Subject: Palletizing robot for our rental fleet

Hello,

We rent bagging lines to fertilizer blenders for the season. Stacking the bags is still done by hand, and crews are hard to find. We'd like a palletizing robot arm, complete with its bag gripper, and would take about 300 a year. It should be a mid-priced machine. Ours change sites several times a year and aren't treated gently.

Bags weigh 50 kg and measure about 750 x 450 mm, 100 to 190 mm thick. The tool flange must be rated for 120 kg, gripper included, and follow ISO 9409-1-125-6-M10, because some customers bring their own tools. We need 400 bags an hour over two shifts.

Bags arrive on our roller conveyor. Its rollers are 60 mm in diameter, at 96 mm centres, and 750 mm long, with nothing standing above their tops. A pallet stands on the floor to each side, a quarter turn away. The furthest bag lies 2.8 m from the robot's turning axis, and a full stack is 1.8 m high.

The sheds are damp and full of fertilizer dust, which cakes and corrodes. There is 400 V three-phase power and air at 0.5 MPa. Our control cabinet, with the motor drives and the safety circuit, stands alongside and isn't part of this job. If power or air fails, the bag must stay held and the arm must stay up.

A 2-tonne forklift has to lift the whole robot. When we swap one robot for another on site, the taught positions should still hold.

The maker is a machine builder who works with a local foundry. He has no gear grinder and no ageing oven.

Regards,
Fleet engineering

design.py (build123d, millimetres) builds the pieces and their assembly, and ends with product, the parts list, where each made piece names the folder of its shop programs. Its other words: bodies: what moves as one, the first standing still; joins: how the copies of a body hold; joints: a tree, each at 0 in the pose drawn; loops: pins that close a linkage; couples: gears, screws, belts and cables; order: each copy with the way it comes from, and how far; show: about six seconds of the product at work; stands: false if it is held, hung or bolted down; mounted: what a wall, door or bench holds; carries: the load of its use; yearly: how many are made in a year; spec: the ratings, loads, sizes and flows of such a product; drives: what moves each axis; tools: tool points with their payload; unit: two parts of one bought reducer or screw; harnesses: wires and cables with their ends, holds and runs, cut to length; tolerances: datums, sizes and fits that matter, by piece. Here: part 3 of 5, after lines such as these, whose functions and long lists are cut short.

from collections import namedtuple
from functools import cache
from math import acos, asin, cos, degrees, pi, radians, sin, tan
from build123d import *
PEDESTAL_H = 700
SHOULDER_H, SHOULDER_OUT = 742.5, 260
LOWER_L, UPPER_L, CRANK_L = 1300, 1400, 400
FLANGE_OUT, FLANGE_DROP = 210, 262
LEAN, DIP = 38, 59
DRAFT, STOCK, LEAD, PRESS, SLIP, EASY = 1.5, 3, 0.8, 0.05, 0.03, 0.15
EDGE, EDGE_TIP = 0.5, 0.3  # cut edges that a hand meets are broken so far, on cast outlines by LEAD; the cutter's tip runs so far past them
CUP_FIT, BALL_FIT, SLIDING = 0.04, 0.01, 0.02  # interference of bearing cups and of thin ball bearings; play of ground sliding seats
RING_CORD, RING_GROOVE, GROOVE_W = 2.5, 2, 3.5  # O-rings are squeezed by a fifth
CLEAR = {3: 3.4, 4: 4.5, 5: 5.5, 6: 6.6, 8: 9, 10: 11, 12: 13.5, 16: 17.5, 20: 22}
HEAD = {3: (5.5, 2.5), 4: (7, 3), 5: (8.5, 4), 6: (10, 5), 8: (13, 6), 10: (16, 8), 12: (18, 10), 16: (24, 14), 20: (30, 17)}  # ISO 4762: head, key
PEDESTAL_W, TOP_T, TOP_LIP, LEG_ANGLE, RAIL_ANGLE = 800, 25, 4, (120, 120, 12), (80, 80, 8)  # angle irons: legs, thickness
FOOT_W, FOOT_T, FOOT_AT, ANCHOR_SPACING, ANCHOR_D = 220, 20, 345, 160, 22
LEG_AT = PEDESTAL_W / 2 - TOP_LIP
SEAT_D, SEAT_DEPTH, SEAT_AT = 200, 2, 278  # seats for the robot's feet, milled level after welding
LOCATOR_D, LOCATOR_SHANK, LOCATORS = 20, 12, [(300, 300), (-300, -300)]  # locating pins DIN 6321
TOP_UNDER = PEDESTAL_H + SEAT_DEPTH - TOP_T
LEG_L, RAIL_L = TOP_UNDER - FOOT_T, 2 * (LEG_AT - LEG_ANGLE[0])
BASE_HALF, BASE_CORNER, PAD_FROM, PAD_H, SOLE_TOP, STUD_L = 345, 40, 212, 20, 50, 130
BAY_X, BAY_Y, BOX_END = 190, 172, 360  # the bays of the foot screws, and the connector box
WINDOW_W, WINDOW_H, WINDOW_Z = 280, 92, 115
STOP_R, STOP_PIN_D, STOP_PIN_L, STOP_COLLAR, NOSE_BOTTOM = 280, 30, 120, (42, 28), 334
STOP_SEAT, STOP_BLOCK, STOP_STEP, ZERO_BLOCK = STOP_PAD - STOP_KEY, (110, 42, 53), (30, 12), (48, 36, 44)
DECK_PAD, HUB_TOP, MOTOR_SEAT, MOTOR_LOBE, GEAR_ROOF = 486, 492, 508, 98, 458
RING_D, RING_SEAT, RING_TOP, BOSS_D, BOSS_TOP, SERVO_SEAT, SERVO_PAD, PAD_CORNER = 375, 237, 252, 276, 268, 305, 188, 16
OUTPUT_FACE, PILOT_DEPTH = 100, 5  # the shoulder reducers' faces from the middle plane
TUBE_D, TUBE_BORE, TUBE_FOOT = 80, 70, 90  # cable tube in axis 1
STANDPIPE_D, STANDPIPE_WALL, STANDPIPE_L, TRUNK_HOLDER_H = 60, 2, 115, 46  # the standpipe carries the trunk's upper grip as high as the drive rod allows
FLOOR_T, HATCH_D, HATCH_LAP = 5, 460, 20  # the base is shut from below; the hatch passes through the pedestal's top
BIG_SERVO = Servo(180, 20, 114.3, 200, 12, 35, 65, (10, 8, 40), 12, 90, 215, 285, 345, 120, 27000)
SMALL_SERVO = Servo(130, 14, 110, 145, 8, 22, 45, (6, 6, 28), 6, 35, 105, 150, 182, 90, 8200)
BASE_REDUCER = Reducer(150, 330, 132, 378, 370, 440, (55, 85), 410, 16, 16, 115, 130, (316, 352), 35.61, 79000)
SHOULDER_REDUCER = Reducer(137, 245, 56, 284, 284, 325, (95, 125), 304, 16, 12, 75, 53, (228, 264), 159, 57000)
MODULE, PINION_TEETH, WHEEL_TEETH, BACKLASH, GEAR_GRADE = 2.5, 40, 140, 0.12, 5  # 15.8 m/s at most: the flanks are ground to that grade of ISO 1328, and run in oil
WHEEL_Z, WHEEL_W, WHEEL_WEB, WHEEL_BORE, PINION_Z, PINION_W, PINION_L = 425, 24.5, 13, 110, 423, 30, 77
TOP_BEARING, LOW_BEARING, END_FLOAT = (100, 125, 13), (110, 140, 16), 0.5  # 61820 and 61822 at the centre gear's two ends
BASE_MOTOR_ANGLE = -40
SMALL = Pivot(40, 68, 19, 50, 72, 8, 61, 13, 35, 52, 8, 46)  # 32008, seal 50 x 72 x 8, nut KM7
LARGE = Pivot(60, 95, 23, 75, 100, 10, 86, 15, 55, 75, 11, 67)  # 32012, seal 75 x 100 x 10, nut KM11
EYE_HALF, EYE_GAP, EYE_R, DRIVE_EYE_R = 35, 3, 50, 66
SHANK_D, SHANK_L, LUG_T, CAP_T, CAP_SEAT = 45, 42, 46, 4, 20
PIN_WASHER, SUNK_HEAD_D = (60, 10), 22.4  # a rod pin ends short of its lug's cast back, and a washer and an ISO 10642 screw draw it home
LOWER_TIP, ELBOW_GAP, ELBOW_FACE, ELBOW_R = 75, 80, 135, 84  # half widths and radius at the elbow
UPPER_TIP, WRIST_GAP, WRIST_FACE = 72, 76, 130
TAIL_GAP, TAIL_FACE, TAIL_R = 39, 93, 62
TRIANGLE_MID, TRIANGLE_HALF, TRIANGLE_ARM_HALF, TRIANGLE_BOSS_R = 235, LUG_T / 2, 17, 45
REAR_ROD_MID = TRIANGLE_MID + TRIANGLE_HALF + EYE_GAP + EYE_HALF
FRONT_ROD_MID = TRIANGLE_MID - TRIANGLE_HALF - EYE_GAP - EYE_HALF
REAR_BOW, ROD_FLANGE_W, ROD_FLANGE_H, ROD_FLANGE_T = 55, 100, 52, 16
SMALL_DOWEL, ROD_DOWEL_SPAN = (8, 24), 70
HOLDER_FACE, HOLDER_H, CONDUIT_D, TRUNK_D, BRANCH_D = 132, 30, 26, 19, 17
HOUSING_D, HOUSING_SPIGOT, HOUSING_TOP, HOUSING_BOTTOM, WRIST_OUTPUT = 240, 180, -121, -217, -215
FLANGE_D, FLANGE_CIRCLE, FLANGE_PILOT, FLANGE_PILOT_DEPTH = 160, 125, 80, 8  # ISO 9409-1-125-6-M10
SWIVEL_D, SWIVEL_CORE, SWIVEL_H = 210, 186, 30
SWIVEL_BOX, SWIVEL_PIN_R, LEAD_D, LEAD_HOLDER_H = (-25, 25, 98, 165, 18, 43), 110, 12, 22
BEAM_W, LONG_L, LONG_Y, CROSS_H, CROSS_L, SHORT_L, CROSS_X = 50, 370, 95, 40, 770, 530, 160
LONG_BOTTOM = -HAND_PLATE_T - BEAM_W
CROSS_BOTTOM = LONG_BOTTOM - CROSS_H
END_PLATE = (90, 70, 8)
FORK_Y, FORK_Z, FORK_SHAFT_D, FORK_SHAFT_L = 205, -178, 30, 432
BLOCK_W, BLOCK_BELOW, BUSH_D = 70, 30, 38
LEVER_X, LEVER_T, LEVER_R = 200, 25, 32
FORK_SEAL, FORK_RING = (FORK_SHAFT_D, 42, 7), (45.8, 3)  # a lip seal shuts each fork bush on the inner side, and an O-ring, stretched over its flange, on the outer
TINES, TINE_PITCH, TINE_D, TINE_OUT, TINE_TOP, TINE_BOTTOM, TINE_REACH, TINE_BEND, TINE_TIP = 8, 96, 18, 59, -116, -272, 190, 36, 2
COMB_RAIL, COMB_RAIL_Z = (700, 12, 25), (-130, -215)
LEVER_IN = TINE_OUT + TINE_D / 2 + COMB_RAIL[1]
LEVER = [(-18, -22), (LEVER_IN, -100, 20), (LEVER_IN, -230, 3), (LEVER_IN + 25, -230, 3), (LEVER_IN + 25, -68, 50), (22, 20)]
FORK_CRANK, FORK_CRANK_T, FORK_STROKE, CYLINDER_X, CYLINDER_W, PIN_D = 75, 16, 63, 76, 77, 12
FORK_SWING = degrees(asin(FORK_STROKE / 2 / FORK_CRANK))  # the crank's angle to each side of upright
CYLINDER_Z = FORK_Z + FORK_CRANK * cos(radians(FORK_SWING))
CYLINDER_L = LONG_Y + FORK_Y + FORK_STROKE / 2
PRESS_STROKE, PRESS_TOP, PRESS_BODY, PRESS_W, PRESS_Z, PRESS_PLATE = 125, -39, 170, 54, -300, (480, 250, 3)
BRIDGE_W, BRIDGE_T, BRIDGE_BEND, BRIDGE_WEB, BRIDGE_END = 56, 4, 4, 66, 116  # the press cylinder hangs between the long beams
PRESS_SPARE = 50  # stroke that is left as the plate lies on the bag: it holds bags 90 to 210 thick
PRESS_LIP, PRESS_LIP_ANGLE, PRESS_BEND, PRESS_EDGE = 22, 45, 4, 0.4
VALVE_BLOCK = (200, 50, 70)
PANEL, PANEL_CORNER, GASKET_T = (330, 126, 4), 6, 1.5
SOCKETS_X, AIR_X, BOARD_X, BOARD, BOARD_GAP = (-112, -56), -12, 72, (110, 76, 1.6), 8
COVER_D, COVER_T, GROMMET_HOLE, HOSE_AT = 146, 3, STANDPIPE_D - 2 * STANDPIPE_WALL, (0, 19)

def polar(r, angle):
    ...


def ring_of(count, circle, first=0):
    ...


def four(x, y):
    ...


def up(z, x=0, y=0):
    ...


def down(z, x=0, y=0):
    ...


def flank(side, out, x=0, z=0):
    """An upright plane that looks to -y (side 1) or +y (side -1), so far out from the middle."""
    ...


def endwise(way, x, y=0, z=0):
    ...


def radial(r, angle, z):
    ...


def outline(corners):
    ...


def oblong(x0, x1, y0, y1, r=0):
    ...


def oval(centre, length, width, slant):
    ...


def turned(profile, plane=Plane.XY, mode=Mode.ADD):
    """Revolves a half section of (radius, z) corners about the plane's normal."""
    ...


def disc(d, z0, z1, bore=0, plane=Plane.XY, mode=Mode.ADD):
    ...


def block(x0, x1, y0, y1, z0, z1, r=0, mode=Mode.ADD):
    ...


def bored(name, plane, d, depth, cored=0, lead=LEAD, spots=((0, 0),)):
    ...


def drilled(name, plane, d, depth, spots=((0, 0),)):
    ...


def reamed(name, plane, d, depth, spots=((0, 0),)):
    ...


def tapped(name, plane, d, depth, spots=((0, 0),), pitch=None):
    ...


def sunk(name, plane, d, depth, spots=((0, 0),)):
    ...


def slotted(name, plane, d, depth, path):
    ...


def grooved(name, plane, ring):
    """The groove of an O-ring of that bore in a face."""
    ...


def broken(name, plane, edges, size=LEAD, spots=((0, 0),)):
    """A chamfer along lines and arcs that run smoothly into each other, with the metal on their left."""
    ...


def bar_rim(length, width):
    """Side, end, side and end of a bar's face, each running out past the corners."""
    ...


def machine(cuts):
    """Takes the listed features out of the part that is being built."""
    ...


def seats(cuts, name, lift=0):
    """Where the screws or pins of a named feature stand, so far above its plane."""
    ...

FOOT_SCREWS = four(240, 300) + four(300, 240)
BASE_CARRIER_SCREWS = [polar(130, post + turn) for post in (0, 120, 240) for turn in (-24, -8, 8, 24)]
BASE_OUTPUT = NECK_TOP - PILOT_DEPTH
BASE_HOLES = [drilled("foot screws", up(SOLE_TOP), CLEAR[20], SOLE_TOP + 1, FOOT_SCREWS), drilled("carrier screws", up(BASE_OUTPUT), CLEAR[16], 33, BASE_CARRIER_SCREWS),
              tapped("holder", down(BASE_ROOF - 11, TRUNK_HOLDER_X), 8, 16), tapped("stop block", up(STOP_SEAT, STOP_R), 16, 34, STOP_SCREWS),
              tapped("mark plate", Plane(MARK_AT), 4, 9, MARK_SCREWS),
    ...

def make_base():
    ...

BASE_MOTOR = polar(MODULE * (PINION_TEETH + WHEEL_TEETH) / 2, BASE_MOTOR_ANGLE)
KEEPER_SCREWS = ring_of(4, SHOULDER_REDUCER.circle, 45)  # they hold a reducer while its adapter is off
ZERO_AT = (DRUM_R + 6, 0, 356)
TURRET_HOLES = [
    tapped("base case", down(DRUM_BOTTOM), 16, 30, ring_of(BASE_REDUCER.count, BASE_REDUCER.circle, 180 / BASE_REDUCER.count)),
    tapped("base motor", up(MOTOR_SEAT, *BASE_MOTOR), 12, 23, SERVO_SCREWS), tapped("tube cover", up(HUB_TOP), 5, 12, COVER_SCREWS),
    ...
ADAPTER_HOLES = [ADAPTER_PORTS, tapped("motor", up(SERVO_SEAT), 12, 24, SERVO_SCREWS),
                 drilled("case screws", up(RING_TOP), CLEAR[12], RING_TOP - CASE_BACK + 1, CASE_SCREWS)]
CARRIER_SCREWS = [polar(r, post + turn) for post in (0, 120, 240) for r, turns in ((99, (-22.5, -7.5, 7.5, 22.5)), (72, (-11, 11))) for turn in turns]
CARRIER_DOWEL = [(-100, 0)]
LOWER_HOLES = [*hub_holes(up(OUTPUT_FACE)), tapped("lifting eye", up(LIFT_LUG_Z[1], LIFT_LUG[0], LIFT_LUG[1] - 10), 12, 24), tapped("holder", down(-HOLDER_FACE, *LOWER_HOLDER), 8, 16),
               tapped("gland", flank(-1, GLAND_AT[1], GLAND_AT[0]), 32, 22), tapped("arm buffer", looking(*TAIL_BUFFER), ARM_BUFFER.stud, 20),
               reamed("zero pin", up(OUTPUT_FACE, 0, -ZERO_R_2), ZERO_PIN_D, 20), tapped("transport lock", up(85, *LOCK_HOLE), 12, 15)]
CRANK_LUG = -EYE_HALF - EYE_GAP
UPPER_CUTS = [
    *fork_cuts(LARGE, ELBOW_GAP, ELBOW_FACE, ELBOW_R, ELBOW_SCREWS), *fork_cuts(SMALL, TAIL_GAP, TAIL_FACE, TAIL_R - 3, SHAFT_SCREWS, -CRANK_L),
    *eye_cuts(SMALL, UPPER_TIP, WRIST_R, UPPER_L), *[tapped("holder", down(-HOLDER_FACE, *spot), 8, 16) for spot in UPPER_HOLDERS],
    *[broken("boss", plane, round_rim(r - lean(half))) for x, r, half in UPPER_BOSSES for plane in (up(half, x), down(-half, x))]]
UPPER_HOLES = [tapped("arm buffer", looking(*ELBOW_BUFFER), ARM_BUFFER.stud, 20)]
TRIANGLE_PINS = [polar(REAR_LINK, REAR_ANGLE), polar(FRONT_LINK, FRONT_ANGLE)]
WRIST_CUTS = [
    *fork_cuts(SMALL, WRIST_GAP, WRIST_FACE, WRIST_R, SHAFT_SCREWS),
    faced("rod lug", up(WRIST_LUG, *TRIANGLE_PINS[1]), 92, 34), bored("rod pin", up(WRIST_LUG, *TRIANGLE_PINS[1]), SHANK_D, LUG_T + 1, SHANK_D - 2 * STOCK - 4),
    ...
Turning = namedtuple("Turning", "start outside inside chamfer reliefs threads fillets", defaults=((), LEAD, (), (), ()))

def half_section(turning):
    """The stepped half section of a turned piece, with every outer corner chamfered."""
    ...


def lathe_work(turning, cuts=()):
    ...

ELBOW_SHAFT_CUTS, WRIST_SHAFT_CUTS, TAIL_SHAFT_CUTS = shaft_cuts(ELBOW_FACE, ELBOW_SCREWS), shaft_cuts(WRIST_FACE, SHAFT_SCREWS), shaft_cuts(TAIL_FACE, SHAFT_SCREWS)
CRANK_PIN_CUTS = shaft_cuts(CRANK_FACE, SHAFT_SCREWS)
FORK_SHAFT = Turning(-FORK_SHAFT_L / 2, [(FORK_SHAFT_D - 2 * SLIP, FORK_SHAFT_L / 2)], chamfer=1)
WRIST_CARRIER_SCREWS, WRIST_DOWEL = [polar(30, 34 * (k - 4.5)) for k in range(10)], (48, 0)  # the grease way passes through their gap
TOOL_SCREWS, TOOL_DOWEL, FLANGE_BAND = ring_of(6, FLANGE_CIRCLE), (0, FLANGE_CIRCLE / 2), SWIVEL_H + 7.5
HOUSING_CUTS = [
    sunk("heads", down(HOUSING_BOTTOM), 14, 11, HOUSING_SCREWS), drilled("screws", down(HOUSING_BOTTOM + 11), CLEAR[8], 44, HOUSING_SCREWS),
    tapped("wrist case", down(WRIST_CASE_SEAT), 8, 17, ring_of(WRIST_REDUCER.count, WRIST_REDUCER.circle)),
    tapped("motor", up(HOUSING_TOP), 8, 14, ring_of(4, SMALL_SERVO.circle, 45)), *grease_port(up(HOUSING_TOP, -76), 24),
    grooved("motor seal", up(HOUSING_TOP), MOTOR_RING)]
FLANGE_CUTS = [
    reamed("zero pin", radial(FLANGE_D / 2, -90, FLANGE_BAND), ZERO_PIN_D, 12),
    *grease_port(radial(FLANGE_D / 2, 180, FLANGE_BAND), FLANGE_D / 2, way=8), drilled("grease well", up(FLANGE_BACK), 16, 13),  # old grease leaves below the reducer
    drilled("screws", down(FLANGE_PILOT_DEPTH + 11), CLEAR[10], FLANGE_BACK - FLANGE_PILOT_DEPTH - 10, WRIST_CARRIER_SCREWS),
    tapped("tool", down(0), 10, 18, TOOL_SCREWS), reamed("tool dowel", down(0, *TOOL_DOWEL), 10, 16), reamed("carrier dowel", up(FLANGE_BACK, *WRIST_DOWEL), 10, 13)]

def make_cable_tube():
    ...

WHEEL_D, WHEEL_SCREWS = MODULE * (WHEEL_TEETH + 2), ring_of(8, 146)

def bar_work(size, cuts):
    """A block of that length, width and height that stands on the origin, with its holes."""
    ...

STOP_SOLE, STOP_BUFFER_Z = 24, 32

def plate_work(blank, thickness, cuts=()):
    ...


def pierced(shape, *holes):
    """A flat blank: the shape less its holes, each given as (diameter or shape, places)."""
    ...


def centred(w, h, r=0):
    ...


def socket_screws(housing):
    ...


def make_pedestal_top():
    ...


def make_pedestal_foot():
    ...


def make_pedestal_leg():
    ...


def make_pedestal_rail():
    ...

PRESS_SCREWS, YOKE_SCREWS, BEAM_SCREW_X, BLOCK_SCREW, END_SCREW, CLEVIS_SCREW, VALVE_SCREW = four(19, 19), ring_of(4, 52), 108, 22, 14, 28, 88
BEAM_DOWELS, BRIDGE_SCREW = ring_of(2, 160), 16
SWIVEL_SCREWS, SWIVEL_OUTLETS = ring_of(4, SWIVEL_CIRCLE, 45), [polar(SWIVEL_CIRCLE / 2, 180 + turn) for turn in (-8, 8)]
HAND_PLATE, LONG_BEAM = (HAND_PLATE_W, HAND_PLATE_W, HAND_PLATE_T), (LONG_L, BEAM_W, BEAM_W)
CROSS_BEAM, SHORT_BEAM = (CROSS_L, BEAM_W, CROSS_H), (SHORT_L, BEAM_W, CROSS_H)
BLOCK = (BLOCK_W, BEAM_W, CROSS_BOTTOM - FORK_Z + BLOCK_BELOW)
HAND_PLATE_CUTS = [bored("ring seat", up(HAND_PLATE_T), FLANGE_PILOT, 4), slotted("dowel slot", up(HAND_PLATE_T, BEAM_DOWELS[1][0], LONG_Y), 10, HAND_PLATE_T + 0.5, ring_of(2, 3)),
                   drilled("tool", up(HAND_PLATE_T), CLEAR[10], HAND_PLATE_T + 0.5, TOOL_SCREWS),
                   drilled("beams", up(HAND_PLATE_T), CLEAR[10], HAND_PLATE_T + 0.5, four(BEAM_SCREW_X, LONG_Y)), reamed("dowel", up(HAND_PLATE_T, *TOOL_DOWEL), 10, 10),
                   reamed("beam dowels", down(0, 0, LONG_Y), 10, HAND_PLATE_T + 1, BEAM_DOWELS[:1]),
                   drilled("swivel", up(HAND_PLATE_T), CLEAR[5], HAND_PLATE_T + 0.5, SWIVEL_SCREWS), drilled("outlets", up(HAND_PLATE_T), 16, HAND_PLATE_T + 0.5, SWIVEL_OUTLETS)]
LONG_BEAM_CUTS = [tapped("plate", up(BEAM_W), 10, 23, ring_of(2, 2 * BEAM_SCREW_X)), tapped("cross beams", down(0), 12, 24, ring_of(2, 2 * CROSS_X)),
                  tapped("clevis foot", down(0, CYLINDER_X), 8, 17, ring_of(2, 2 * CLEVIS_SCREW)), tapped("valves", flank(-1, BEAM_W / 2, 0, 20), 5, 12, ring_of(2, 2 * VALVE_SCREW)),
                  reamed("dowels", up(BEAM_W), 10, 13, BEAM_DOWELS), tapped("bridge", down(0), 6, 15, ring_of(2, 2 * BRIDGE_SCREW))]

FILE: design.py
BEAM_RIM = bar_rim(LONG_L, BEAM_W)
LONG_BEAM_EDGES = [*[broken("outline", plane, [edge], EDGE) for plane in (up(BEAM_W), down(0)) for edge in BEAM_RIM],
                   *[broken("end", flank(side, BEAM_W / 2, 0, BEAM_W / 2), [edge], EDGE) for side in (1, -1) for edge in BEAM_RIM[1::2]]]
CROSS_BEAM_CUTS, SHORT_BEAM_CUTS = ([
    drilled("long beams", up(CROSS_H), CLEAR[12], CROSS_H + 1, ring_of(2, 2 * LONG_Y)),
    drilled("blocks", up(CROSS_H), CLEAR[8], CROSS_H + 1, [(way * FORK_Y + x, 0) for way in (1, -1) for x in (BLOCK_SCREW, -BLOCK_SCREW)]),
    *[tapped("end plates", endwise(way, way * length / 2, 0, CROSS_H / 2), 6, 17, ring_of(2, 2 * END_SCREW)) for way in (1, -1)]] for length in (CROSS_L, SHORT_L))
SHORT_BEAM_CUTS.append(tapped("holder", up(CROSS_H, 0, -10), 8, 16))
BLOCK_CUTS = [bored("bush seat", flank(1, BEAM_W / 2, 0, BLOCK_BELOW), BUSH_D, BEAM_W + 0.5), tapped("beam", up(BLOCK[2]), 8, 22, ring_of(2, 2 * BLOCK_SCREW)),
              bored("seal seat", flank(-1, BEAM_W / 2, 0, BLOCK_BELOW), FORK_SEAL[1], FORK_SEAL[2] + 1, BUSH_D)]
LEVER_PIN_ANGLE, FORK_CRANK_ANGLE, FORK_HUB_R = 55, 90 - FORK_SWING, 26
LEVER_CUTS = [reamed("shaft", up(LEVER_T), FORK_SHAFT_D, LEVER_T + 1), reamed("pin", radial(LEVER_R, LEVER_PIN_ANGLE, LEVER_T / 2), 8, 2 * LEVER_R + 1),
              drilled("screws", endwise(1, LEVER_IN + 25, 0, LEVER_T / 2), CLEAR[8], 26, [(z, 0) for z in COMB_RAIL_Z])]
FORK_CRANK_CUTS = [reamed("shaft", up(FORK_CRANK_T), FORK_SHAFT_D, FORK_CRANK_T + 1), reamed("clevis pin", up(FORK_CRANK_T, FORK_CRANK), PIN_D, FORK_CRANK_T + 1),
                   reamed("pin", radial(FORK_HUB_R, -90, FORK_CRANK_T / 2), 8, 2 * FORK_HUB_R + 1)]
FORK_SHAFT_CUTS = [reamed("pins", radial(FORK_SHAFT_D / 2, angle, z), 8, FORK_SHAFT_D + 5)
                   for angle, z in ((LEVER_PIN_ANGLE, -LEVER_X), (LEVER_PIN_ANGLE, LEVER_X), (FORK_CRANK_ANGLE - 90, -CYLINDER_X))]


def lever_blank():
    with BuildSketch() as blank:
        add(outline(LEVER))
        Circle(LEVER_R)
    return blank.face()


def fork_crank_blank():
    with BuildSketch() as blank:
        add(outline([(0, -23), (FORK_CRANK, -12), (FORK_CRANK, 12), (0, 23)]))
        Circle(FORK_HUB_R)
        with Locations((FORK_CRANK, 0)):
            Circle(14)
    return blank.face()


def end_plate_blank():
    return pierced(oblong(-END_PLATE[0] / 2, END_PLATE[0] / 2, CROSS_H / 2 - END_PLATE[1], CROSS_H / 2, 6), (CLEAR[6], ring_of(2, 2 * END_SCREW)))


def make_gripper_plate():
    return bar_work(HAND_PLATE, HAND_PLATE_CUTS)


def make_long_beam():
    return bar_work(LONG_BEAM, LONG_BEAM_CUTS + LONG_BEAM_EDGES)


def make_cross_beam():
    return bar_work(CROSS_BEAM, CROSS_BEAM_CUTS)


def make_short_cross_beam():
    return bar_work(SHORT_BEAM, SHORT_BEAM_CUTS)


def make_shaft_block():
    return bar_work(BLOCK, BLOCK_CUTS)


def make_end_plate():
    return plate_work(end_plate_blank(), END_PLATE[2])


def make_fork_shaft():
    return lathe_work(FORK_SHAFT, FORK_SHAFT_CUTS)


def make_swing_lever():
    return plate_work(lever_blank(), LEVER_T, LEVER_CUTS)


def make_fork_crank():
    return plate_work(fork_crank_blank(), FORK_CRANK_T, FORK_CRANK_CUTS)


COMB_RAIL_CUTS = [tapped("levers", flank(1, COMB_RAIL[1] / 2, 0, COMB_RAIL[2] / 2), 8, COMB_RAIL[1] + 3, ring_of(2, 2 * LEVER_X))]
COMB_RAIL_EDGES = [broken("end", flank(side, COMB_RAIL[1] / 2, 0, COMB_RAIL[2] / 2), [edge], EDGE) for side in (1, -1) for edge in bar_rim(*COMB_RAIL[::2])[1::2]]


def make_comb_rail():
    return bar_work(COMB_RAIL, COMB_RAIL_CUTS + COMB_RAIL_EDGES)


def make_tine():
    with BuildPart() as part:
        with BuildLine() as way:
            FilletPolyline((TINE_OUT, TINE_TOP), (TINE_OUT, TINE_BOTTOM), (TINE_OUT - TINE_REACH, TINE_BOTTOM), radius=TINE_BEND)
        with BuildSketch(Plane((TINE_OUT, TINE_TOP, 0), z_dir=(0, 1, 0))):
            Circle(TINE_D / 2)
        sweep(path=way.line)
        chamfer([e for f in part.faces().filter_by(GeomType.PLANE) for e in f.edges()], TINE_TIP)
    return part.part


def make_press_bridge():
    low, high = LONG_BOTTOM - BRIDGE_T, PRESS_TOP + BRIDGE_T
    inner, outer = BRIDGE_BEND, BRIDGE_BEND + BRIDGE_T
    half = [(BRIDGE_WEB - BRIDGE_T, PRESS_TOP, inner), (BRIDGE_WEB - BRIDGE_T, low, outer), (BRIDGE_END, low), (BRIDGE_END, LONG_BOTTOM), (BRIDGE_WEB, LONG_BOTTOM, inner), (BRIDGE_WEB, high, outer)]
    with BuildPart() as part:
        extrude(Plane.YZ * outline(half + [(-y, *rest) for y, *rest in half[::-1]]), BRIDGE_W / 2, both=True)
        with Locations(*PRESS_SCREWS, *four(BRIDGE_SCREW, LONG_Y)):
            Hole(CLEAR[6] / 2)
    return part.part


def make_press_plate():
    length, width, t = PRESS_PLATE
    with BuildPart() as part:
        with BuildSketch(Plane.YZ):
            bend = Vector(width / 2, t + PRESS_BEND)
            way, out = Vector(polar(1, PRESS_LIP_ANGLE)), Vector(polar(1, PRESS_LIP_ANGLE - 90))
            with BuildLine():
                for r in (PRESS_BEND, PRESS_BEND + t):
                    Line((0, bend.Y - r), (bend.X, bend.Y - r))
                    CenterArc(bend, r, -90, PRESS_LIP_ANGLE)
                    Line(bend + out * r, bend + out * r + way * PRESS_LIP)
                Line(bend + out * PRESS_BEND + way * PRESS_LIP, bend + out * (PRESS_BEND + t) + way * PRESS_LIP)
                Line((0, 0), (0, t))
            make_face()
            mirror(about=Plane.YZ)
        extrude(amount=length / 2, both=True)
        cut_faces = part.faces().filter_by(Axis.X) + part.faces().group_by(Axis.Z)[-1]
        chamfer([e for e in cut_faces.edges() if abs(e.length - t) > 0.01], PRESS_EDGE)
        with Locations(*YOKE_SCREWS):
            Hole(CLEAR[6] / 2)
    return part.part


# ================================================================ bought: fasteners, bearings and seals
def hexagon(across, z0, z1, mode=Mode.ADD):
    extrude(up(z0) * outline(ring_of(6, across / cos(pi / 6))), z1 - z0, mode=mode)


def cap_screw(d, length, button=False):
    head, key = HEAD[d]
    crown = [(0.875 * d, 0), (0.875 * d, 0.15 * d), (0.45 * d, 0.55 * d), (0, 0.55 * d)] if button else [(head / 2, 0), (head / 2, 0.9 * d), (head / 2 - 0.1 * d, d), (0, d)]
    with BuildPart() as part:
        turned([(0, -length), (d / 2 - 0.5, -length), (d / 2, 0.5 - length), (d / 2, 0), *crown])
        hexagon(key - button, 0.15 * d if button else 0.45 * d, d, Mode.SUBTRACT)
    return part.part


def washer(bore, d, thickness):
    with BuildPart() as part:
        disc(d, 0, thickness, bore)
    return part.part


def dowel(d, length):
    return lathe_work(Turning(0, [(d, length)], chamfer=d / 10))


def spring_pin(length):
    with BuildPart() as part:
        turned(half_section(Turning(0, [(8, length)], [(5, length)], 0.5)))
        block(0, 5, -0.3, 0.3, 0, length, mode=Mode.SUBTRACT)
    return part.part


def make_pin_screw():
    with BuildPart() as part:
        turned([(0, -30), (4, -30), (5, -29), (5, 5 - SUNK_HEAD_D / 2), (SUNK_HEAD_D / 2, 0), (0, 0)])
        hexagon(6, -4.4, 0, Mode.SUBTRACT)
    return part.part


def make_foot_nut():
    with BuildPart() as part:
        hexagon(30, 0, 18)
        turned([(10, 0), (14.5, 0), (17.5, 1.8), (17.5, 16.2), (14.5, 18), (10, 18)], mode=Mode.INTERSECT)
    return part.part


def locating_pin(diamond=False):
    r, shank = (LOCATOR_D - SLIDING) / 2, (LOCATOR_SHANK + SLIDING) / 2
    with BuildPart() as part:
        turned([(0, -12), (shank - 1, -12), (shank, -10), (shank, 0), (r, 0), (r, 16), (r - 1.6, 22), (0, 22)])
        if diamond:
            extrude(up(-12) * outline([(r + 4, 0), (0, shank + 1.5), (-r - 4, 0), (0, -shank - 1.5)]), 34, mode=Mode.INTERSECT)
    return part.part


def ball_ring(size, inner):
    bore, d, width = size
    middle = (bore + d) // 2
    return washer(bore, middle, width) if inner else washer(middle + 0.2, d, width)


def o_ring(bore, cord):
    with BuildPart() as part:
        Torus((bore + cord) / 2, cord / 2)
    return part.part


def make_rod_nut():
    with BuildPart() as part:
        hexagon(16, 0, 8.4)
        disc(14, 8.4, 11.4)
        Hole(5)
    return part.part


def bearing_ring(size, cone):
    """One ring of a tapered roller bearing; z = 0 is the face toward its mate, and the cone takes in the rollers"""
    low, high = size.outer / 2 - 0.26 * size.width, size.outer / 2 - 0.13 * size.width
    r, gap = (size.bore / 2, -0.1) if cone else (size.outer / 2, 0)
    with BuildPart() as part:
        turned([(r, 0, 1), (low + gap, 0), (high + gap, size.width), (r, size.width, 1)])
    return part.part


def lip_seal(bore, d, width):
    with BuildPart() as part:
        turned([(bore / 2 - 0.15, 1), (bore / 2 + 2, 0.5), (bore / 2 + 3, width - 2), (d / 2 - 2.5, width - 2), (d / 2 - 2.5, 0), (d / 2, 0), (d / 2, width), (bore / 2 + 1, width)])
    return part.part


def lock_nut(size):
    with BuildPart() as part:
        turned([(size.nut / 2, 0), (size.nut_d / 2 - 3, 0), (size.nut_d / 2, 2), (size.nut_d / 2, size.nut_w), (size.nut / 2, size.nut_w)])
        with PolarLocations(size.nut_d / 2, 4):
            Box(5, 5, 3 * size.nut_w, mode=Mode.SUBTRACT)
    return part.part


def buffer(d, h, stud):
    with BuildPart() as part:
        turned([(0, -stud - 3), (stud / 2, -stud - 3), (stud / 2, 0), (d / 2, 0), (d / 2, 4), (d / 2 - 3, h, 4), (0, h)])
    return part.part


def taper_plug(d, length):
    with BuildPart() as part:
        disc(d, -length, 0)
        hexagon(d / 2, -length / 2, 0, Mode.SUBTRACT)
    return part.part


# ================================================================ bought: servos; z = 0 is the flange's face, the shaft points to -z
Plug = namedtuple("Plug", "thread d length")
M23, M17, PLUG_THREAD = Plug(23, 28, 64), Plug(17, 21, 52), 10


def servo_outline(servo):
    corner = polar(servo.circle / 2, 45)[0] + 30 - HEAD[servo.screw][0] / 2 - 3
    return pierced(centred(servo.side, servo.side), (centred(60, 60, 10), four(corner, corner)))


def servo_plugs(servo):
    """Seat and size of the power and the encoder plug; the normal is the way a plug comes out."""
    y = -servo.side / 2
    if servo is BIG_SERVO:
        return [(down(servo.brake - 50, -28, y - 24), M23), (down(servo.brake - 42, 28, y - 24), M17)]
    return [(endwise(1, 20, y - 20, servo.stator + 11), M17), (endwise(1, 20, y - 20, servo.brake - 11), M17)]


def servo_flange(servo):
    with BuildPart() as part:
        extrude(pierced(centred(servo.side, servo.side, 12), (CLEAR[servo.screw], ring_of(4, servo.circle, 45))), servo.flange)
        extrude(servo_outline(servo), servo.front)
        with Locations(up(servo.front)), PolarLocations(servo.side / 2, 4), GridLocations(1, 0.45 * servo.side, 1, 2):  # two grooves a side
            Box(10, servo.side / 15, 1.2 * (servo.front - 5), mode=Mode.SUBTRACT)
        turned([(0, -4), (servo.pilot / 2 - 0.6, -4), (servo.pilot / 2 - SLIP / 2, -3.4), (servo.pilot / 2 - SLIP / 2, 0), (0, 0)])
        disc(0.78 * servo.side, servo.flange + 6, servo.front, mode=Mode.SUBTRACT)
        disc(servo.shaft + 7.1, -4, servo.front, mode=Mode.SUBTRACT)
    return part.part


def servo_stator(servo):
    with BuildPart() as part:
        extrude(up(servo.front) * servo_outline(servo._replace(side=servo.side - 3)), servo.stator - servo.front)
        Hole(0.31 * servo.side)
    return part.part


def servo_brake(servo, ribbed=False):
    with BuildPart() as part:
        extrude(up(servo.stator) * servo_outline(servo), servo.brake - servo.stator)
        chamfer(part.edges().group_by(Axis.Z)[-1], 2.5)
        Hole(servo.shaft / 2 + 0.05)
        if ribbed:
            with GridLocations(servo.side, 24, 2, 4):
                Box(10, 12, 2 * servo.brake, mode=Mode.SUBTRACT)
        for mouth, plug in servo_plugs(servo):
            d = plug.thread + 3
            disc(d, -20 - d / 2, 0, plane=mouth)
            disc(plug.thread, 0, PLUG_THREAD, plane=mouth)
            elbow = mouth.from_local_coords((0, 0, -20))
            extrude(flank(1, servo.side / 2 - 3, elbow.X, elbow.Z) * centred(d - 2, d - 2, 3), -elbow.Y - servo.side / 2 + 3)
    return part.part


def servo_encoder(servo):
    with BuildPart() as part:
        turned([(7, servo.brake), (servo.cap_d / 2 + 4, servo.brake), (servo.cap_d / 2 + 4, servo.brake + 6), (servo.cap_d / 2, servo.brake + 6),
                (servo.cap_d / 2 - 2, servo.cap, 6), (0, servo.cap), (0, servo.brake + 22), (7, servo.brake + 22)])
        for spot in ring_of(4, servo.cap_d + 18, 45):  # ears and screw heads
            disc(20, 0, 6, plane=up(servo.brake, *spot))
            disc(10, 6, 12, plane=up(servo.brake, *spot))
        turned([(0, 0), (0.3 * servo.cap_d, 0), (0.3 * servo.cap_d - 2, 2), (9, 2), (9, 5, 2), (0, 5)], up(servo.cap))  # lid and its middle plug
    return part.part


def key_plane(servo):
    """The floor of the shaft's keyway."""
    return Plane((servo.shaft / 2 - 0.62 * servo.key[1], 0, -servo.reach / 2 - 4), (0, 0, 1), (1, 0, 0))


def servo_rotor(servo):
    r, neck, magnets = servo.shaft / 2, servo.shaft / 2 + 3.5, 0.31 * servo.side - 0.8
    with BuildPart() as part:
        turned([(0, -servo.reach), (r - 1, -servo.reach), (r, 1 - servo.reach), (r, -8), (neck, -8), (neck, servo.front + 2), (magnets, servo.front + 2), (magnets, servo.stator - 0.5),
                (r, servo.stator - 0.5), (r, servo.brake - 0.5), (6, servo.brake - 0.5), (6, servo.brake + 20), (0, servo.brake + 20)])
        disc(servo.end_screw, -servo.reach, 2.5 * servo.end_screw - servo.reach, mode=Mode.SUBTRACT)
        extrude(key_plane(servo) * oval((0, 0), servo.key[2], servo.key[0], 0), 10, mode=Mode.SUBTRACT)
    return part.part


def servo_key(servo):
    return plate_work(oval((0, 0), servo.key[2], servo.key[0], 0), servo.key[1])


def round_plug(thread, d, length):
    return lathe_work(Turning(0, [(d, 0.35 * length), (d - 3, 0.75 * length), (d - 1, length)], [(thread, PLUG_THREAD + 2), (0, length)], 0.6))


# ================================================================ bought: cycloidal reducers; z = 0 is the output face
LEVELS = {"race 1": (0.2, 0.34), "disc 1": (0.355, 0.47), "disc 2": (0.48, 0.595), "race 2": (0.61, 0.75), "hold": (0.61, 0.84), "planets": (0.86, 0.96)}


def level(unit, name):
    return [round(unit.length * share) for share in LEVELS[name]]


def post_outline(unit, play=0):
    inner, outer = unit.hollow / 2 + 9 - play, unit.race[0] / 2 - 1.5 + play
    return outline([(*polar(inner, -24 - 2 * play), 3), (*polar(outer, -30 - play), 3), polar(outer, -10), polar(outer, 10), (*polar(outer, 30 + play), 3), (*polar(inner, 24 + 2 * play), 3)])


def pilot_ring_z(unit):
    return (unit.flange_z[1] + unit.length) / 2


def reducer_case(unit, cuts=()):
    (a, b), (c, _), (z0, z1) = level(unit, "race 1"), level(unit, "race 2"), unit.flange_z
    lip, race = unit.carrier / 2 + 0.3, unit.race[1] / 2
    with BuildPart() as part:
        turned([(lip, 8), (unit.body / 2 - SLIP, 8, 1), (unit.body / 2 - SLIP, z0), (unit.flange / 2, z0, 1), (unit.flange / 2, z1), (unit.pilot / 2 - SLIP, z1),
                (unit.pilot / 2 - SLIP, unit.length, 1), (race, unit.length), (race, c), (race - 5, c), (race - 5, b), (race, b), (race, a), (lip, a)])
        disc(unit.pilot + 1, pilot_ring_z(unit) - 1.7, pilot_ring_z(unit) + 1.7, unit.pilot - 2 * RING_GROOVE, mode=Mode.SUBTRACT)
        with Locations(*ring_of(unit.count, unit.circle)):
            Hole(CLEAR[unit.screw] / 2)
        if cuts:
            machine(cuts)
    return part.part


def reducer_carrier(unit, cuts, ring):
    (a, b), (c, top) = level(unit, "race 1"), level(unit, "hold")
    with BuildPart() as part:
        turned([(0, 0), (unit.carrier / 2 - SLIP, 0, 1), (unit.carrier / 2 - SLIP, a), (unit.race[0] / 2, a), (unit.race[0] / 2, b), (0, b)])
        extrude([Rot(0, 0, turn) * (up(b) * post_outline(unit)) for turn in (0, 120, 240)], c - b)
        disc(unit.race[0], c, top)
        machine([grooved("seal", down(0), ring), sunk("middle", up(top), unit.hollow, top + 1), sunk("crankshafts", up(top), 0.4 * unit.crank_r, top - b + 3, ring_of(3, 2 * unit.crank_r, 60)), *cuts])
    return part.part


def reducer_race(unit, inner):
    (a, b), middle = level(unit, "race 1"), max(sum(unit.race) / 2, unit.carrier + 0.4)
    return washer(unit.race[0], middle - 0.2, b - a) if inner else washer(middle, unit.race[1], b - a)


def reducer_disc(unit):
    a, b = level(unit, "disc 1")
    windows = [(Rot(0, 0, turn) * post_outline(unit, 2), [(0, 0)]) for turn in (0, 120, 240)]
    return plate_work(pierced(Face(Wire.make_circle(unit.race[1] / 2 - 5.3)), (unit.hollow, [(0, 0)]), (0.5 * unit.crank_r, ring_of(3, 2 * unit.crank_r, 60)), *windows), b - a)


def reducer_crankshaft(unit):
    journal, (gear_from, gear_to) = 0.4 * unit.crank_r, level(unit, "planets")
    return lathe_work(Turning(level(unit, "race 1")[1] - 3, [(journal, level(unit, "disc 1")[0]), (0.5 * unit.crank_r, level(unit, "disc 2")[1]),
                                                           (journal, gear_from), (2 * unit.crank_r - unit.sun - 0.6, gear_to)], chamfer=0.4))


def input_gear(unit, servo, length):
    with BuildPart() as part:
        disc(unit.sun, -length, -8, CLEAR[servo.end_screw])
        machine([bored("shaft", up(-8), servo.shaft, servo.reach - 7)])
        block(0, key_plane(servo).origin.X + servo.key[1] + 0.3, -servo.key[0] / 2, servo.key[0] / 2, -servo.reach - 1, -8, mode=Mode.SUBTRACT)
    return part.part


SHOULDER_GEAR_L, WRIST_GEAR_L = 95, 60
CLOCKING_HOLE = 10.3  # the pilot centres, the pin lines up the screw holes, and the screws' grip carries the torque
LOW_BEARING_TOP = BASE_OUTPUT + level(BASE_REDUCER, "hold")[1]
BASE_CARRIER_CUTS = [tapped("base", down(0), 16, 30, BASE_CARRIER_SCREWS), sunk("bearing seat", up(LOW_BEARING_TOP - BASE_OUTPUT), *LOW_BEARING[1:])]
CASE_FLANGE = up(SHOULDER_REDUCER.flange_z[1]).rotated((0, 0, -180 / SHOULDER_REDUCER.count))
SHOULDER_CASE_CUTS = [sunk("heads", CASE_FLANGE, 14, 9, KEEPER_SCREWS), sunk("keepers", CASE_FLANGE.offset(-9), CLEAR[8], 22, KEEPER_SCREWS)]
SHOULDER_CARRIER_CUTS = [sunk("screws", up(level(SHOULDER_REDUCER, "hold")[1]), CLEAR[16], SHOULDER_REDUCER.length, CARRIER_SCREWS), drilled("dowel", down(0), CLOCKING_HOLE, 13, CARRIER_DOWEL)]
WRIST_CARRIER_CUTS = [tapped("flange", down(0), 10, 20, WRIST_CARRIER_SCREWS), drilled("dowel", down(0, *WRIST_DOWEL), CLOCKING_HOLE, 13)]
CENTRE_GEAR_CUTS = [tapped("wheel", up(WHEEL_Z), 8, 19, WHEEL_SCREWS)]


def make_centre_gear():
    """It runs in a bearing at each end; the upper one slides into the turret and is bedded in retaining compound."""
    steps = [(LOW_BEARING[0] + BALL_FIT, LOW_BEARING_TOP), (LOW_BEARING[0] + 10, LOW_BEARING_TOP + 2), (BASE_REDUCER.sun, WHEEL_Z - 18), (170, WHEEL_Z),
             (WHEEL_BORE - SLIDING, GEAR_ROOF - END_FLOAT), (TOP_BEARING[0] + BALL_FIT, GEAR_ROOF + TOP_BEARING[2])]
    return lathe_work(Turning(LOW_BEARING_TOP - LOW_BEARING[2], steps, [(TUBE_D + 4, steps[-1][1])]), CENTRE_GEAR_CUTS)


# ================================================================ bought: cable and air fittings
def holder(d, height=HOLDER_H):
    """A hinged clip round a bundle that runs along X, with one screw under it."""
    with BuildPart() as part:
        extrude(Plane.YZ * outline([(-d / 2 - 6, 0), (d / 2 + 6, 0), (d / 2 + 6, height + d / 2 + 6, d / 2 + 5), (-d / 2 - 6, height + d / 2 + 6, d / 2 + 5)]), 12, both=True)
        turned([(0, -12), (d / 2 + 2, -12), (d / 2, -9), (d / 2, 9), (d / 2 + 2, 12), (0, 12)], endwise(1, 0, 0, height), Mode.SUBTRACT)
        disc(13.6, 6, 2 * height + d, mode=Mode.SUBTRACT)
        disc(CLEAR[8], 0, 6, mode=Mode.SUBTRACT)
    return part.part


def make_conduit_gland():
    with BuildPart() as part:
        turned([(0, -14), (16, -14), (16, 0), (19, 0), (19, 30, 6), (0, 30)])
        hexagon(40, 0, 7)
        Hole(CONDUIT_D / 2)
    return part.part


def make_trunk_grommet():
    r = GROMMET_HOLE / 2
    with BuildPart() as part:
        turned([(TRUNK_D / 2, -22, 3), (r - 1, -22), (r + 0.4, -18), (r + 0.4, 0), (STANDPIPE_D / 2, 0), (STANDPIPE_D / 2, 5, 2), (TRUNK_D / 2, 5, 2)])
        with Locations(HOSE_AT):
            Hole(4.5)
    return part.part


SWIVEL_CUTS, SWIVEL_STUB = [tapped("plate", down(0), 5, 13, SWIVEL_SCREWS)], 6


def make_swivel_rotor():
    """It is screwed to the gripper's plate; its lead and its push-in fitting point down through it."""
    with BuildPart() as part:
        disc(SWIVEL_CORE - 0.1, 0, SWIVEL_H, FLANGE_D + 1)
        disc(SWIVEL_CORE + 8, 12, 20, FLANGE_D + 1)
        for spot in SWIVEL_OUTLETS:
            disc(11, 0, SWIVEL_STUB, plane=down(0, *spot))
        machine(SWIVEL_CUTS)
    return part.part


def make_swivel_stator():
    """It rides on the rotor. Its box has the M12 socket, the air inlet, and a slot for the pin that keeps it from turning."""
    with BuildPart() as part:
        turned([(SWIVEL_CORE / 2, 3), (SWIVEL_D / 2, 3, 1), (SWIVEL_D / 2, SWIVEL_H, 1), (SWIVEL_CORE / 2, SWIVEL_H)])
        block(*SWIVEL_BOX, 5)
        disc(SWIVEL_CORE + 8.1, 11.95, 20.05, mode=Mode.SUBTRACT)
        machine([slotted("pin", up(SWIVEL_BOX[5], 0, SWIVEL_PIN_R), SMALL_DOWEL[0] + 2 * SLIP, 11, ring_of(2, 4, 90))])
    return part.part


SOCKET_H, HOOD_GLAND, INSERT_BACK = 29, 27, -16


def connector_socket(housing):
    with BuildPart() as part:
        extrude(pierced(centred(43, housing.screws + 10, 4), (CLEAR[4], socket_screws(housing))), 5)
        extrude(centred(43, housing.insert + 9, 4), SOCKET_H)
        for way in (1, -1):  # locking levers
            extrude(endwise(way, way * 21.5) * outline([(-20, 10, 5), (20, 10, 5), (14, 46, 6), (-14, 46, 6)]), 3)
        extrude(centred(34, housing.insert, 2), SOCKET_H, mode=Mode.SUBTRACT)
    return part.part


def connector_insert(housing):
    return plate_work(up(INSERT_BACK) * centred(34, housing.insert, 2), SOCKET_H - INSERT_BACK)


def connector_hood(housing):
    top = SOCKET_H + housing.hood
    with BuildPart() as part:
        extrude(up(SOCKET_H) * centred(43, housing.insert + 9, 6), housing.hood)
        fillet(part.edges().group_by(Axis.Z)[-1], 5)
        hexagon(32, top, top + 6)
        turned([(0, top), (15, top), (15, top + HOOD_GLAND, 4), (0, top + HOOD_GLAND)])
    return part.part


def make_air_union():
    with BuildPart() as part:
        disc(14, -18, 22)
        hexagon(17, 0, 6)
        Hole(2.5)
    return part.part


# ================================================================ bought: pneumatics; a fork cylinder lies along X from its rear pivot
# A sprung bolt locks the piston as the fork shuts, and the opening air draws it: 2140 N of lock and 1560 N of air hold 250 N m at the fork.
# Throttles in the elbows set a fork's speed, and an air cushion stops it at each end
# Eye, clevis and foot share one width and one pin
FORK_BORE, BARREL, PISTON, CLEVIS_HALF = 63, (27, 184), (111, 135), 18
# Every valve's port 2, which has air while its coil is off, goes to a cap end: the forks shut and the press comes down. Port 4 goes to the rod end.
CYLINDER_PORTS = [(45, -CYLINDER_W / 2 - 9, 14), (150, -CYLINDER_W / 2 - 9, -14)]  # cap end, rod end
PRESS_PORTS = [(8, -PRESS_W / 2 - 14, -112), (-8, -PRESS_W / 2 - 14, -160)]  # cap end, rod end
VALVE_PORTS_X = (44, 28, -54, -82, 8, -8)  # ports 2 and 4 of fork 1, of fork 2 and of the press


def make_fork_cylinder():
    along = endwise(1, 0)
    with BuildPart() as part:
        extrude(along.offset(BARREL[0]) * centred(CYLINDER_W, CYLINDER_W, 8), BARREL[1] - BARREL[0])
        disc(32, 0, 12, plane=down(-CYLINDER_W / 2, BARREL[1] - 22))  # cap of the lock
        extrude(oblong(-13, BARREL[0] + 13, -13, 13, 12), FORK_CRANK_T / 2, both=True)
        for x, y, z in CYLINDER_PORTS:  # push-in elbows
            block(x - 6, x + 14, y - 6, y + 12, z - 6, z + 6, 4)
        block(120, 150, -4, 4, CYLINDER_W / 2 - 3, CYLINDER_W / 2 + 4)  # reed switch
        disc(FORK_BORE, PISTON[0] - FORK_STROKE, PISTON[1], plane=along, mode=Mode.SUBTRACT)
        disc(20.1, PISTON[1], BARREL[1], plane=along, mode=Mode.SUBTRACT)
        Hole(PIN_D / 2)
    return part.part


def make_fork_piston():
    along = endwise(1, 0)
    with BuildPart() as part:
        disc(FORK_BORE - 0.1, *PISTON, plane=along)
        disc(20, PISTON[1], CYLINDER_L - 40, plane=along)
        extrude(oblong(CYLINDER_L - 48, CYLINDER_L + 15, -14, 14, 4), CLEVIS_HALF, both=True)
        extrude(oblong(CYLINDER_L - 28, CYLINDER_L + 16, -15, 15), FORK_CRANK_T / 2 + 0.3, both=True, mode=Mode.SUBTRACT)
        with Locations((CYLINDER_L, 0)):
            Hole(PIN_D / 2)
    return part.part


def make_clevis_foot():
    top = LONG_BOTTOM - CYLINDER_Z
    with BuildPart() as part:
        extrude(outline([(-20, top), (-14, -14, 12), (14, -14, 12), (20, top)]), CLEVIS_HALF, both=True)
        extrude(oblong(-21, 21, -15, top - 10), FORK_CRANK_T / 2 + 0.1, both=True, mode=Mode.SUBTRACT)
        extrude(oblong(-20, 20, top - 10, top), CLEVIS_SCREW + 10, both=True)
        Hole(PIN_D / 2)
        machine([sunk("screws", flank(-1, top), CLEAR[8], 11, [(0, CLEVIS_SCREW), (0, -CLEVIS_SCREW)])])
    return part.part


def make_clevis_pin():
    return lathe_work(Turning(-CLEVIS_HALF - 3, [(17, -CLEVIS_HALF), (PIN_D - 0.05, CLEVIS_HALF + 5)], reliefs=[(10, CLEVIS_HALF + 0.1, CLEVIS_HALF + 1.35)]))


def make_clevis_clip():
    with BuildPart() as part:
        disc(20, 0, 1.2, 10)
        block(0, 11, -4.2, 4.2, 0, 1.2, mode=Mode.SUBTRACT)
    return part.part


def make_fork_bush():
    return lathe_work(Turning(-BEAM_W + 10, [(BUSH_D, 0), (BUSH_D + 8, 2)], [(FORK_SHAFT_D, 2)], 0.5))


PRESS_END = PRESS_TOP - PRESS_BODY
PRESS_CYLINDER_CUTS, PRESS_YOKE_CUTS = [tapped("bridge", up(PRESS_TOP), 6, 14, PRESS_SCREWS)], [tapped("plate", down(PRESS_Z), 6, 12, YOKE_SCREWS)]


def make_press_cylinder():
    with BuildPart() as part:
        extrude(up(PRESS_END) * centred(PRESS_W, PRESS_W, 4), PRESS_BODY)
        for x, y, z in PRESS_PORTS:
            disc(11, -16, 0, plane=flank(1, -y, x, z))
        disc(40, PRESS_END + 15, PRESS_END + 35 + PRESS_STROKE, mode=Mode.SUBTRACT)
        machine([*PRESS_CYLINDER_CUTS, sunk("rod", down(PRESS_END), 16.1, 16), sunk("guides", down(PRESS_END), 8.1, PRESS_STROKE + 25, PRESS_SCREWS[::2])])
    return part.part


def make_press_piston():
    piston = PRESS_END + 15 + PRESS_SPARE
    with BuildPart() as part:
        turned([(0, PRESS_Z), (35, PRESS_Z), (35, PRESS_Z + 12), (8, PRESS_Z + 12), (8, piston), (19.95, piston), (19.95, piston + 20), (0, piston + 20)])
        for spot in PRESS_SCREWS[1::2]:
            disc(8, PRESS_Z + 12, piston + 8, plane=up(0, *spot))
        machine(PRESS_YOKE_CUTS)
    return part.part


def make_valve_block():
    """Three solenoid valves on a manifold, from the middle of its lower back edge."""
    length, depth, height = VALVE_BLOCK
    with BuildPart() as part:
        block(-length / 2, length / 2, -depth, 0, 0, 34, 2)
        block(-length / 2, -length / 2 + 26, -depth, 0, 34, height, 2)
        with Locations(*[(x, -depth / 2, 49) for x in (-45, 10, 65)]):
            Box(48, depth - 6, 30)
        disc(18, 64, height + 4, plane=up(0, 10, -depth / 2))  # regulator of the press cylinder
        with Locations(*[(x, -depth / 2 - 5, -5) for x in VALVE_PORTS_X]):
            Cylinder(5.5, 10)
        machine([sunk("screws", flank(1, depth, 0, 15), CLEAR[5], depth + 1, ring_of(2, 2 * VALVE_SCREW))])
    return part.part


BASE = Pos(0, 0, PEDESTAL_H)
SHOULDER = BASE * flank(1, 0, -SHOULDER_OUT, SHOULDER_H).location  # level frames: X to the rear, Y up, Z along the pivots
LOWER, CRANK = SHOULDER * Rot(0, 0, 90 + LEAN), SHOULDER * Rot(0, 0, DIP)
ELBOW = SHOULDER * Pos(*polar(LOWER_L, 90 + LEAN))
UPPER = ELBOW * Rot(0, 0, 180 + DIP)
WRIST = ELBOW * Pos(*polar(UPPER_L, 180 + DIP))
TRIANGLE, TAIL = ELBOW * Pos(0, 0, TRIANGLE_MID), UPPER * Pos(-CRANK_L, 0)
OVER, ABOUT, QUARTERS = Rot(180, 0, 0), Rot(0, 0, 180), [Rot(0, 0, 90 * k) for k in range(4)]
DRIVE_ROD = SHOULDER * Pos(*polar(CRANK_L, DIP)) * Rot(0, 0, 90 + LEAN) * OVER
REAR_ROD = SHOULDER * Pos(*TRIANGLE_PINS[0], REAR_ROD_MID) * Rot(0, 0, 90 + LEAN) * OVER
FRONT_ROD = WRIST * Pos(*TRIANGLE_PINS[1], FRONT_ROD_MID) * Rot(0, 0, DIP)
AXIS_4 = Pos((WRIST * Pos(-FLANGE_OUT, 0)).position)

HAND = AXIS_4 * Pos(0, 0, -FLANGE_DROP)

# The small pivots in the middle of their eyes, Z toward the nut: (place, half width, body of the pin, body of the eye, pin, eye).
PIVOTS = [(CRANK * Pos(CRANK_L, 0), EYE_HALF, "crank", "drive rod", "Crank pin-1", "Drive rod-1"),
          (SHOULDER * Pos(*TRIANGLE_PINS[0], REAR_ROD_MID), EYE_HALF, "turret", "rear rod", "Rod pin-1", "Rear rod half-1"),
          (ELBOW * Pos(*TRIANGLE_PINS[0], REAR_ROD_MID), EYE_HALF, "triangle", "rear rod", "Rod pin-2", "Rear rod half-2"),
          (ELBOW * Pos(*TRIANGLE_PINS[1], FRONT_ROD_MID) * OVER, EYE_HALF, "triangle", "front rod", "Rod pin-3", "Front rod half-2"),
          (WRIST * Pos(*TRIANGLE_PINS[1], FRONT_ROD_MID), EYE_HALF, "wrist", "front rod", "Rod pin-4", "Front rod half-1"),
          (TRIANGLE, EYE_HALF, "upper arm", "triangle", "Elbow shaft-1", "Triangle-1"),
          (TAIL * OVER, EYE_HALF, "upper arm", "drive rod", "Tail shaft-1", "Drive rod-1"),
          (WRIST * OVER, UPPER_TIP, "wrist", "upper arm", "Wrist shaft-1", "Upper arm-1")]
CAPPED = [pivot[0] for pivot in PIVOTS[:6]]
FORKED = [(TAIL * OVER, EYE_HALF, TAIL_FACE), (WRIST * OVER, UPPER_TIP, WRIST_FACE)]


def z(height):
    return Pos(0, 0, height)


def both_ways(place, out):
    return [place * OVER * z(out), place * z(out)]


def on(frames, places):
    return [frame * place for frame in (frames if isinstance(frames, list) else [frames]) for place in places]


def circle_of(count, circle, height, first=0):
    return [Pos(*spot, height) for spot in ring_of(count, circle, first)]


BEARINGS = [spot for place, half, *_ in PIVOTS for spot in both_ways(place, half - SMALL.inset - SMALL.width)]
SEALS = on(CAPPED, [OVER * z(EYE_HALF - SMALL.seal_w - 2)]) + [spot for place, half, _ in FORKED for spot in both_ways(place, half - SMALL.seal_w - 2)]
ELBOW_BEARINGS = both_ways(ELBOW * OVER, LOWER_TIP - LARGE.inset - LARGE.width)
SHAFT_SCREW_SEATS = [frame * seat for frame, cuts in ((UPPER, ELBOW_SHAFT_CUTS), (TAIL, TAIL_SHAFT_CUTS), (WRIST, WRIST_SHAFT_CUTS), (CAPPED[0] * OVER, CRANK_PIN_CUTS)) for seat in seats(cuts, "screws")]
PIN_WASHERS = on(CAPPED[1:5], [z(CRANK_LUG - LUG_T) * OVER])
CHEEKS = [BASE * flank(side, 0, -SHOULDER_OUT, SHOULDER_H).location for side in (1, -1)]
SHOULDER_CASES = on(CHEEKS, [z(OUTPUT_FACE) * Rot(0, 0, 180 / SHOULDER_REDUCER.count)])
SERVOS = [BASE * Pos(*BASE_MOTOR, MOTOR_SEAT) * Rot(0, 0, -90), *on(CHEEKS, [z(SERVO_SEAT)])]
ROTORS = [BASE * Pos(*BASE_MOTOR, MOTOR_SEAT) * Rot(0, 0, BASE_MOTOR_ANGLE + 180 / PINION_TEETH), *SERVOS[1:]]
WRIST_SERVO = AXIS_4 * z(HOUSING_TOP) * ABOUT
WHEEL = BASE * Rot(0, 0, BASE_MOTOR_ANGLE)
BASE_CARRIER, SHOULDER_CARRIERS, WRIST_CARRIER = BASE * z(BASE_OUTPUT), [LOWER * z(OUTPUT_FACE), CRANK * OVER * z(OUTPUT_FACE)], AXIS_4 * z(WRIST_OUTPUT)
PANEL_AT = BASE * endwise(1, BOX_END + GASKET_T, 0, WINDOW_Z).location
SOCKETS, AIR_UNION = [PANEL_AT * Pos(x, 0, PANEL[2]) for x in SOCKETS_X], PANEL_AT * Pos(AIR_X, 0, PANEL[2])
LID_AT = PANEL_AT * Pos(BOARD_X, 0, PANEL[2] + GASKET_T)
BOARD_AT = LID_AT * z(-BOARD_GAP) * OVER
FLOOR_AT, EARTH = BASE * z(PAD_H - FLOOR_T), BASE * seats(BASE_HOLES, "earth")[0]
STOP_AT, ZERO_BLOCK_AT = BASE * Pos(STOP_R, 0, STOP_SEAT), BASE * endwise(1, *ZERO_AT).location
STOP_SCREW, TRUNK_HOLDER = BASE * seats(TURRET_HOLES, "stop pin screw")[0], BASE * seats(BASE_HOLES, "holder")[0]
CONDUIT_HOLDERS = [BASE * seats(TURRET_HOLES, "holder")[0], LOWER * seats(LOWER_HOLES, "holder")[0], *on(UPPER, seats(UPPER_CUTS, "holder")), WRIST * seats(WRIST_CUTS, "holder")[0]]
BRANCH_HOLDERS = [BASE * seat * Rot(0, 0, turn) for seat, turn in zip(seats(TURRET_HOLES, "holder")[1:], (90, 90, 0))]
GLAND = LOWER * seats(LOWER_HOLES, "gland")[0]
# Buffers stand 2 to 5 degrees past both ends of axes 1, 2 and 3 and of the angle between the arms. Their stops hold the drives' peak torque.
# The stop pin takes 4.6 kJ by bending, which is 105 degrees a second with full load and reach; from more, the controller's limit has to brake axis 1 first.
# A bent pin is renewed with axis 1 at -42.5 degrees, where it drops into the base's far front bay.
BUFFERS = on(STOP_AT, [flank(side, STOP_BLOCK[1] / 2, 0, STOP_BUFFER_Z).location for side in (1, -1)])
ARM_BUFFERS = [link * seat for link, cuts in ((BASE, TURRET_HOLES), (LOWER, LOWER_HOLES), (UPPER, UPPER_HOLES)) for seat in seats(cuts, "arm buffer")]
OIL_PLUGS = on(BASE, seats(BASE_HOLES + TURRET_HOLES, "oil plug", 2))  # axis 1 is filled with VG 150 gear oil up to the wheel's top face
GREASE_PLUGS = [*on(CHEEKS, seats(ADAPTER_HOLES, "grease plug")), *on(AXIS_4, seats(HOUSING_CUTS, "grease plug")), *on(HAND, seats(FLANGE_CUTS, "grease plug"))]
POWER_PLUGS = on(SERVOS, [servo_plugs(BIG_SERVO)[0][0].location])
SMALL_PLUGS = on(SERVOS, [servo_plugs(BIG_SERVO)[1][0].location]) + on(WRIST_SERVO, [mouth.location for mouth, _ in servo_plugs(SMALL_SERVO)[::-1]])
ROD_JOINTS = [REAR_ROD * endwise(1, LOWER_L / 2, REAR_BOW).location, FRONT_ROD * endwise(1, UPPER_L / 2).location]
CLOCKING_PINS = on([*on(SHOULDER_CARRIERS, [Pos(*CARRIER_DOWEL[0], -6)]), WRIST_CARRIER * Pos(*WRIST_DOWEL)], [z(-12)])
SIDES = [HAND, HAND * ABOUT]
FORKS = on(SIDES, [endwise(-1, 0, -FORK_Y, FORK_Z).location])
CYLINDERS = on(FORKS, [Pos(-FORK_Y - LONG_Y, CYLINDER_Z - FORK_Z, -CYLINDER_X)])
LONG_BEAMS, CROSS_BEAMS = on(SIDES, [Pos(0, LONG_Y, LONG_BOTTOM)]), on(SIDES, [Pos(CROSS_X, 0, CROSS_BOTTOM) * Rot(0, 0, 90)])
DOWELS = on([HAND * Pos(*TOOL_DOWEL, 2), *on(LONG_BEAMS[0], seats(LONG_BEAM_CUTS, "dowels"))], [z(-12)])
LEAD_HOLDER = CROSS_BEAMS[1] * seats(SHORT_BEAM_CUTS, "holder")[0] * Rot(0, 0, 90)
BEAM_ENDS = [beam * cut.plane.location for beam, cuts in zip(CROSS_BEAMS, (CROSS_BEAM_CUTS, SHORT_BEAM_CUTS)) for cut in cuts if cut.name == "end plates"]
BLOCKS = on(CROSS_BEAMS, [Pos(way * FORK_Y, 0, -BLOCK[2]) for way in (-1, 1)])
LEVERS = on(FORKS, [z(way * LEVER_X - LEVER_T / 2) for way in (-1, 1)])
FORK_CRANKS = on(FORKS, [z(-CYLINDER_X - FORK_CRANK_T / 2) * Rot(0, 0, FORK_CRANK_ANGLE)])
COMB_RAILS = on(FORKS, [Plane((LEVER_IN - COMB_RAIL[1] / 2, at - COMB_RAIL[2] / 2, 0), (0, 0, -1), (0, 1, 0)).location for at in COMB_RAIL_Z])
CLEVIS_PINS = on(CYLINDERS, [OVER, Pos(CYLINDER_L, 0) * OVER])
VALVES = HAND * Pos(0, -LONG_Y - BEAM_W / 2, LONG_BOTTOM + 5)

# Socket screws of class 12.9; they and the foot studs go in with medium thread lock, all but the earth screw.
SCREWS = {"Base reducer screw": (16, 55), "Shoulder case screw": (12, 80), "Keeper screw": (8, 35), "Shoulder carrier screw": (16, 140), "Motor screw": (12, 40),
          "Pinion screw with thread lock": (12, 25), "Input gear screw": (12, 50), "Stop block screw": (16, 50), "Wheel screw": (8, 25), "Shaft screw with thread lock": (8, 20), "Holder screw": (8, 20),
          "Rod screw": (10, 45), "Housing screw": (8, 60), "Wrist case screw": (8, 35), "Wrist motor screw": (8, 25), "Wrist gear screw": (6, 25), "Flange screw": (10, 45),
          "Zero block screw": (6, 25), "Cover screw": (5, 12), "Socket screw": (4, 10), "Board screw": (3, 6), "Gripper screw": (10, 30), "Long beam screw": (10, 35),
          "Cross beam screw": (12, 60), "Block screw": (8, 60), "End plate screw": (6, 20), "Press cylinder screw": (6, 16), "Clevis screw": (8, 25), "Lever screw": (8, 35),
          "Stop pin screw": (12, 90), "Swivel screw": (5, 25), "Valve screw": (5, 60), "Floor screw": (6, 16), "Hatch screw": (5, 8), "Earth screw": (6, 12), "Lid screw": (4, 10), "Mark plate screw": (4, 10)}


def screw(name):
    return cap_screw(*SCREWS[name])


def copies(part, places):
    return [place * part for place in places]


if __name__ == "__main__":
    assembly = Compound(children=[
        *copies(make_pedestal_foot(), [Pos(*spot) for spot in four(FOOT_AT, FOOT_AT)]),  # Pedestal foot
        *copies(make_pedestal_leg(), on(QUARTERS, [Pos(LEG_AT, LEG_AT, FOOT_T) * ABOUT])),  # Pedestal leg
        *copies(make_pedestal_rail(), on(QUARTERS, [Plane((RAIL_L / 2, -LEG_AT, TOP_UNDER), (0, 1, 0), (-1, 0, 0)).location])),  # Pedestal rail
        z(TOP_UNDER) * make_pedestal_top(),  # Pedestal top-1
        BASE * Pos(*LOCATORS[0]) * locating_pin(),  # Round locating pin-1
        BASE * Pos(*LOCATORS[1]) * Rot(0, 0, -45) * locating_pin(diamond=True),  # Diamond locating pin-1
        *copies(dowel(20, STUD_L), on(BASE, [Pos(*spot, SEAT_DEPTH - TOP_T) for spot in FOOT_SCREWS])),  # Foot stud
        BASE * make_base(),  # Base-1
        *copies(washer(21, 37, 3), on(BASE, seats(BASE_HOLES, "foot screws"))),  # Foot washer
        *copies(make_foot_nut(), on(BASE, seats(BASE_HOLES, "foot screws", 3))),  # Foot nut
        BASE * make_cable_tube(),  # Cable tube-1
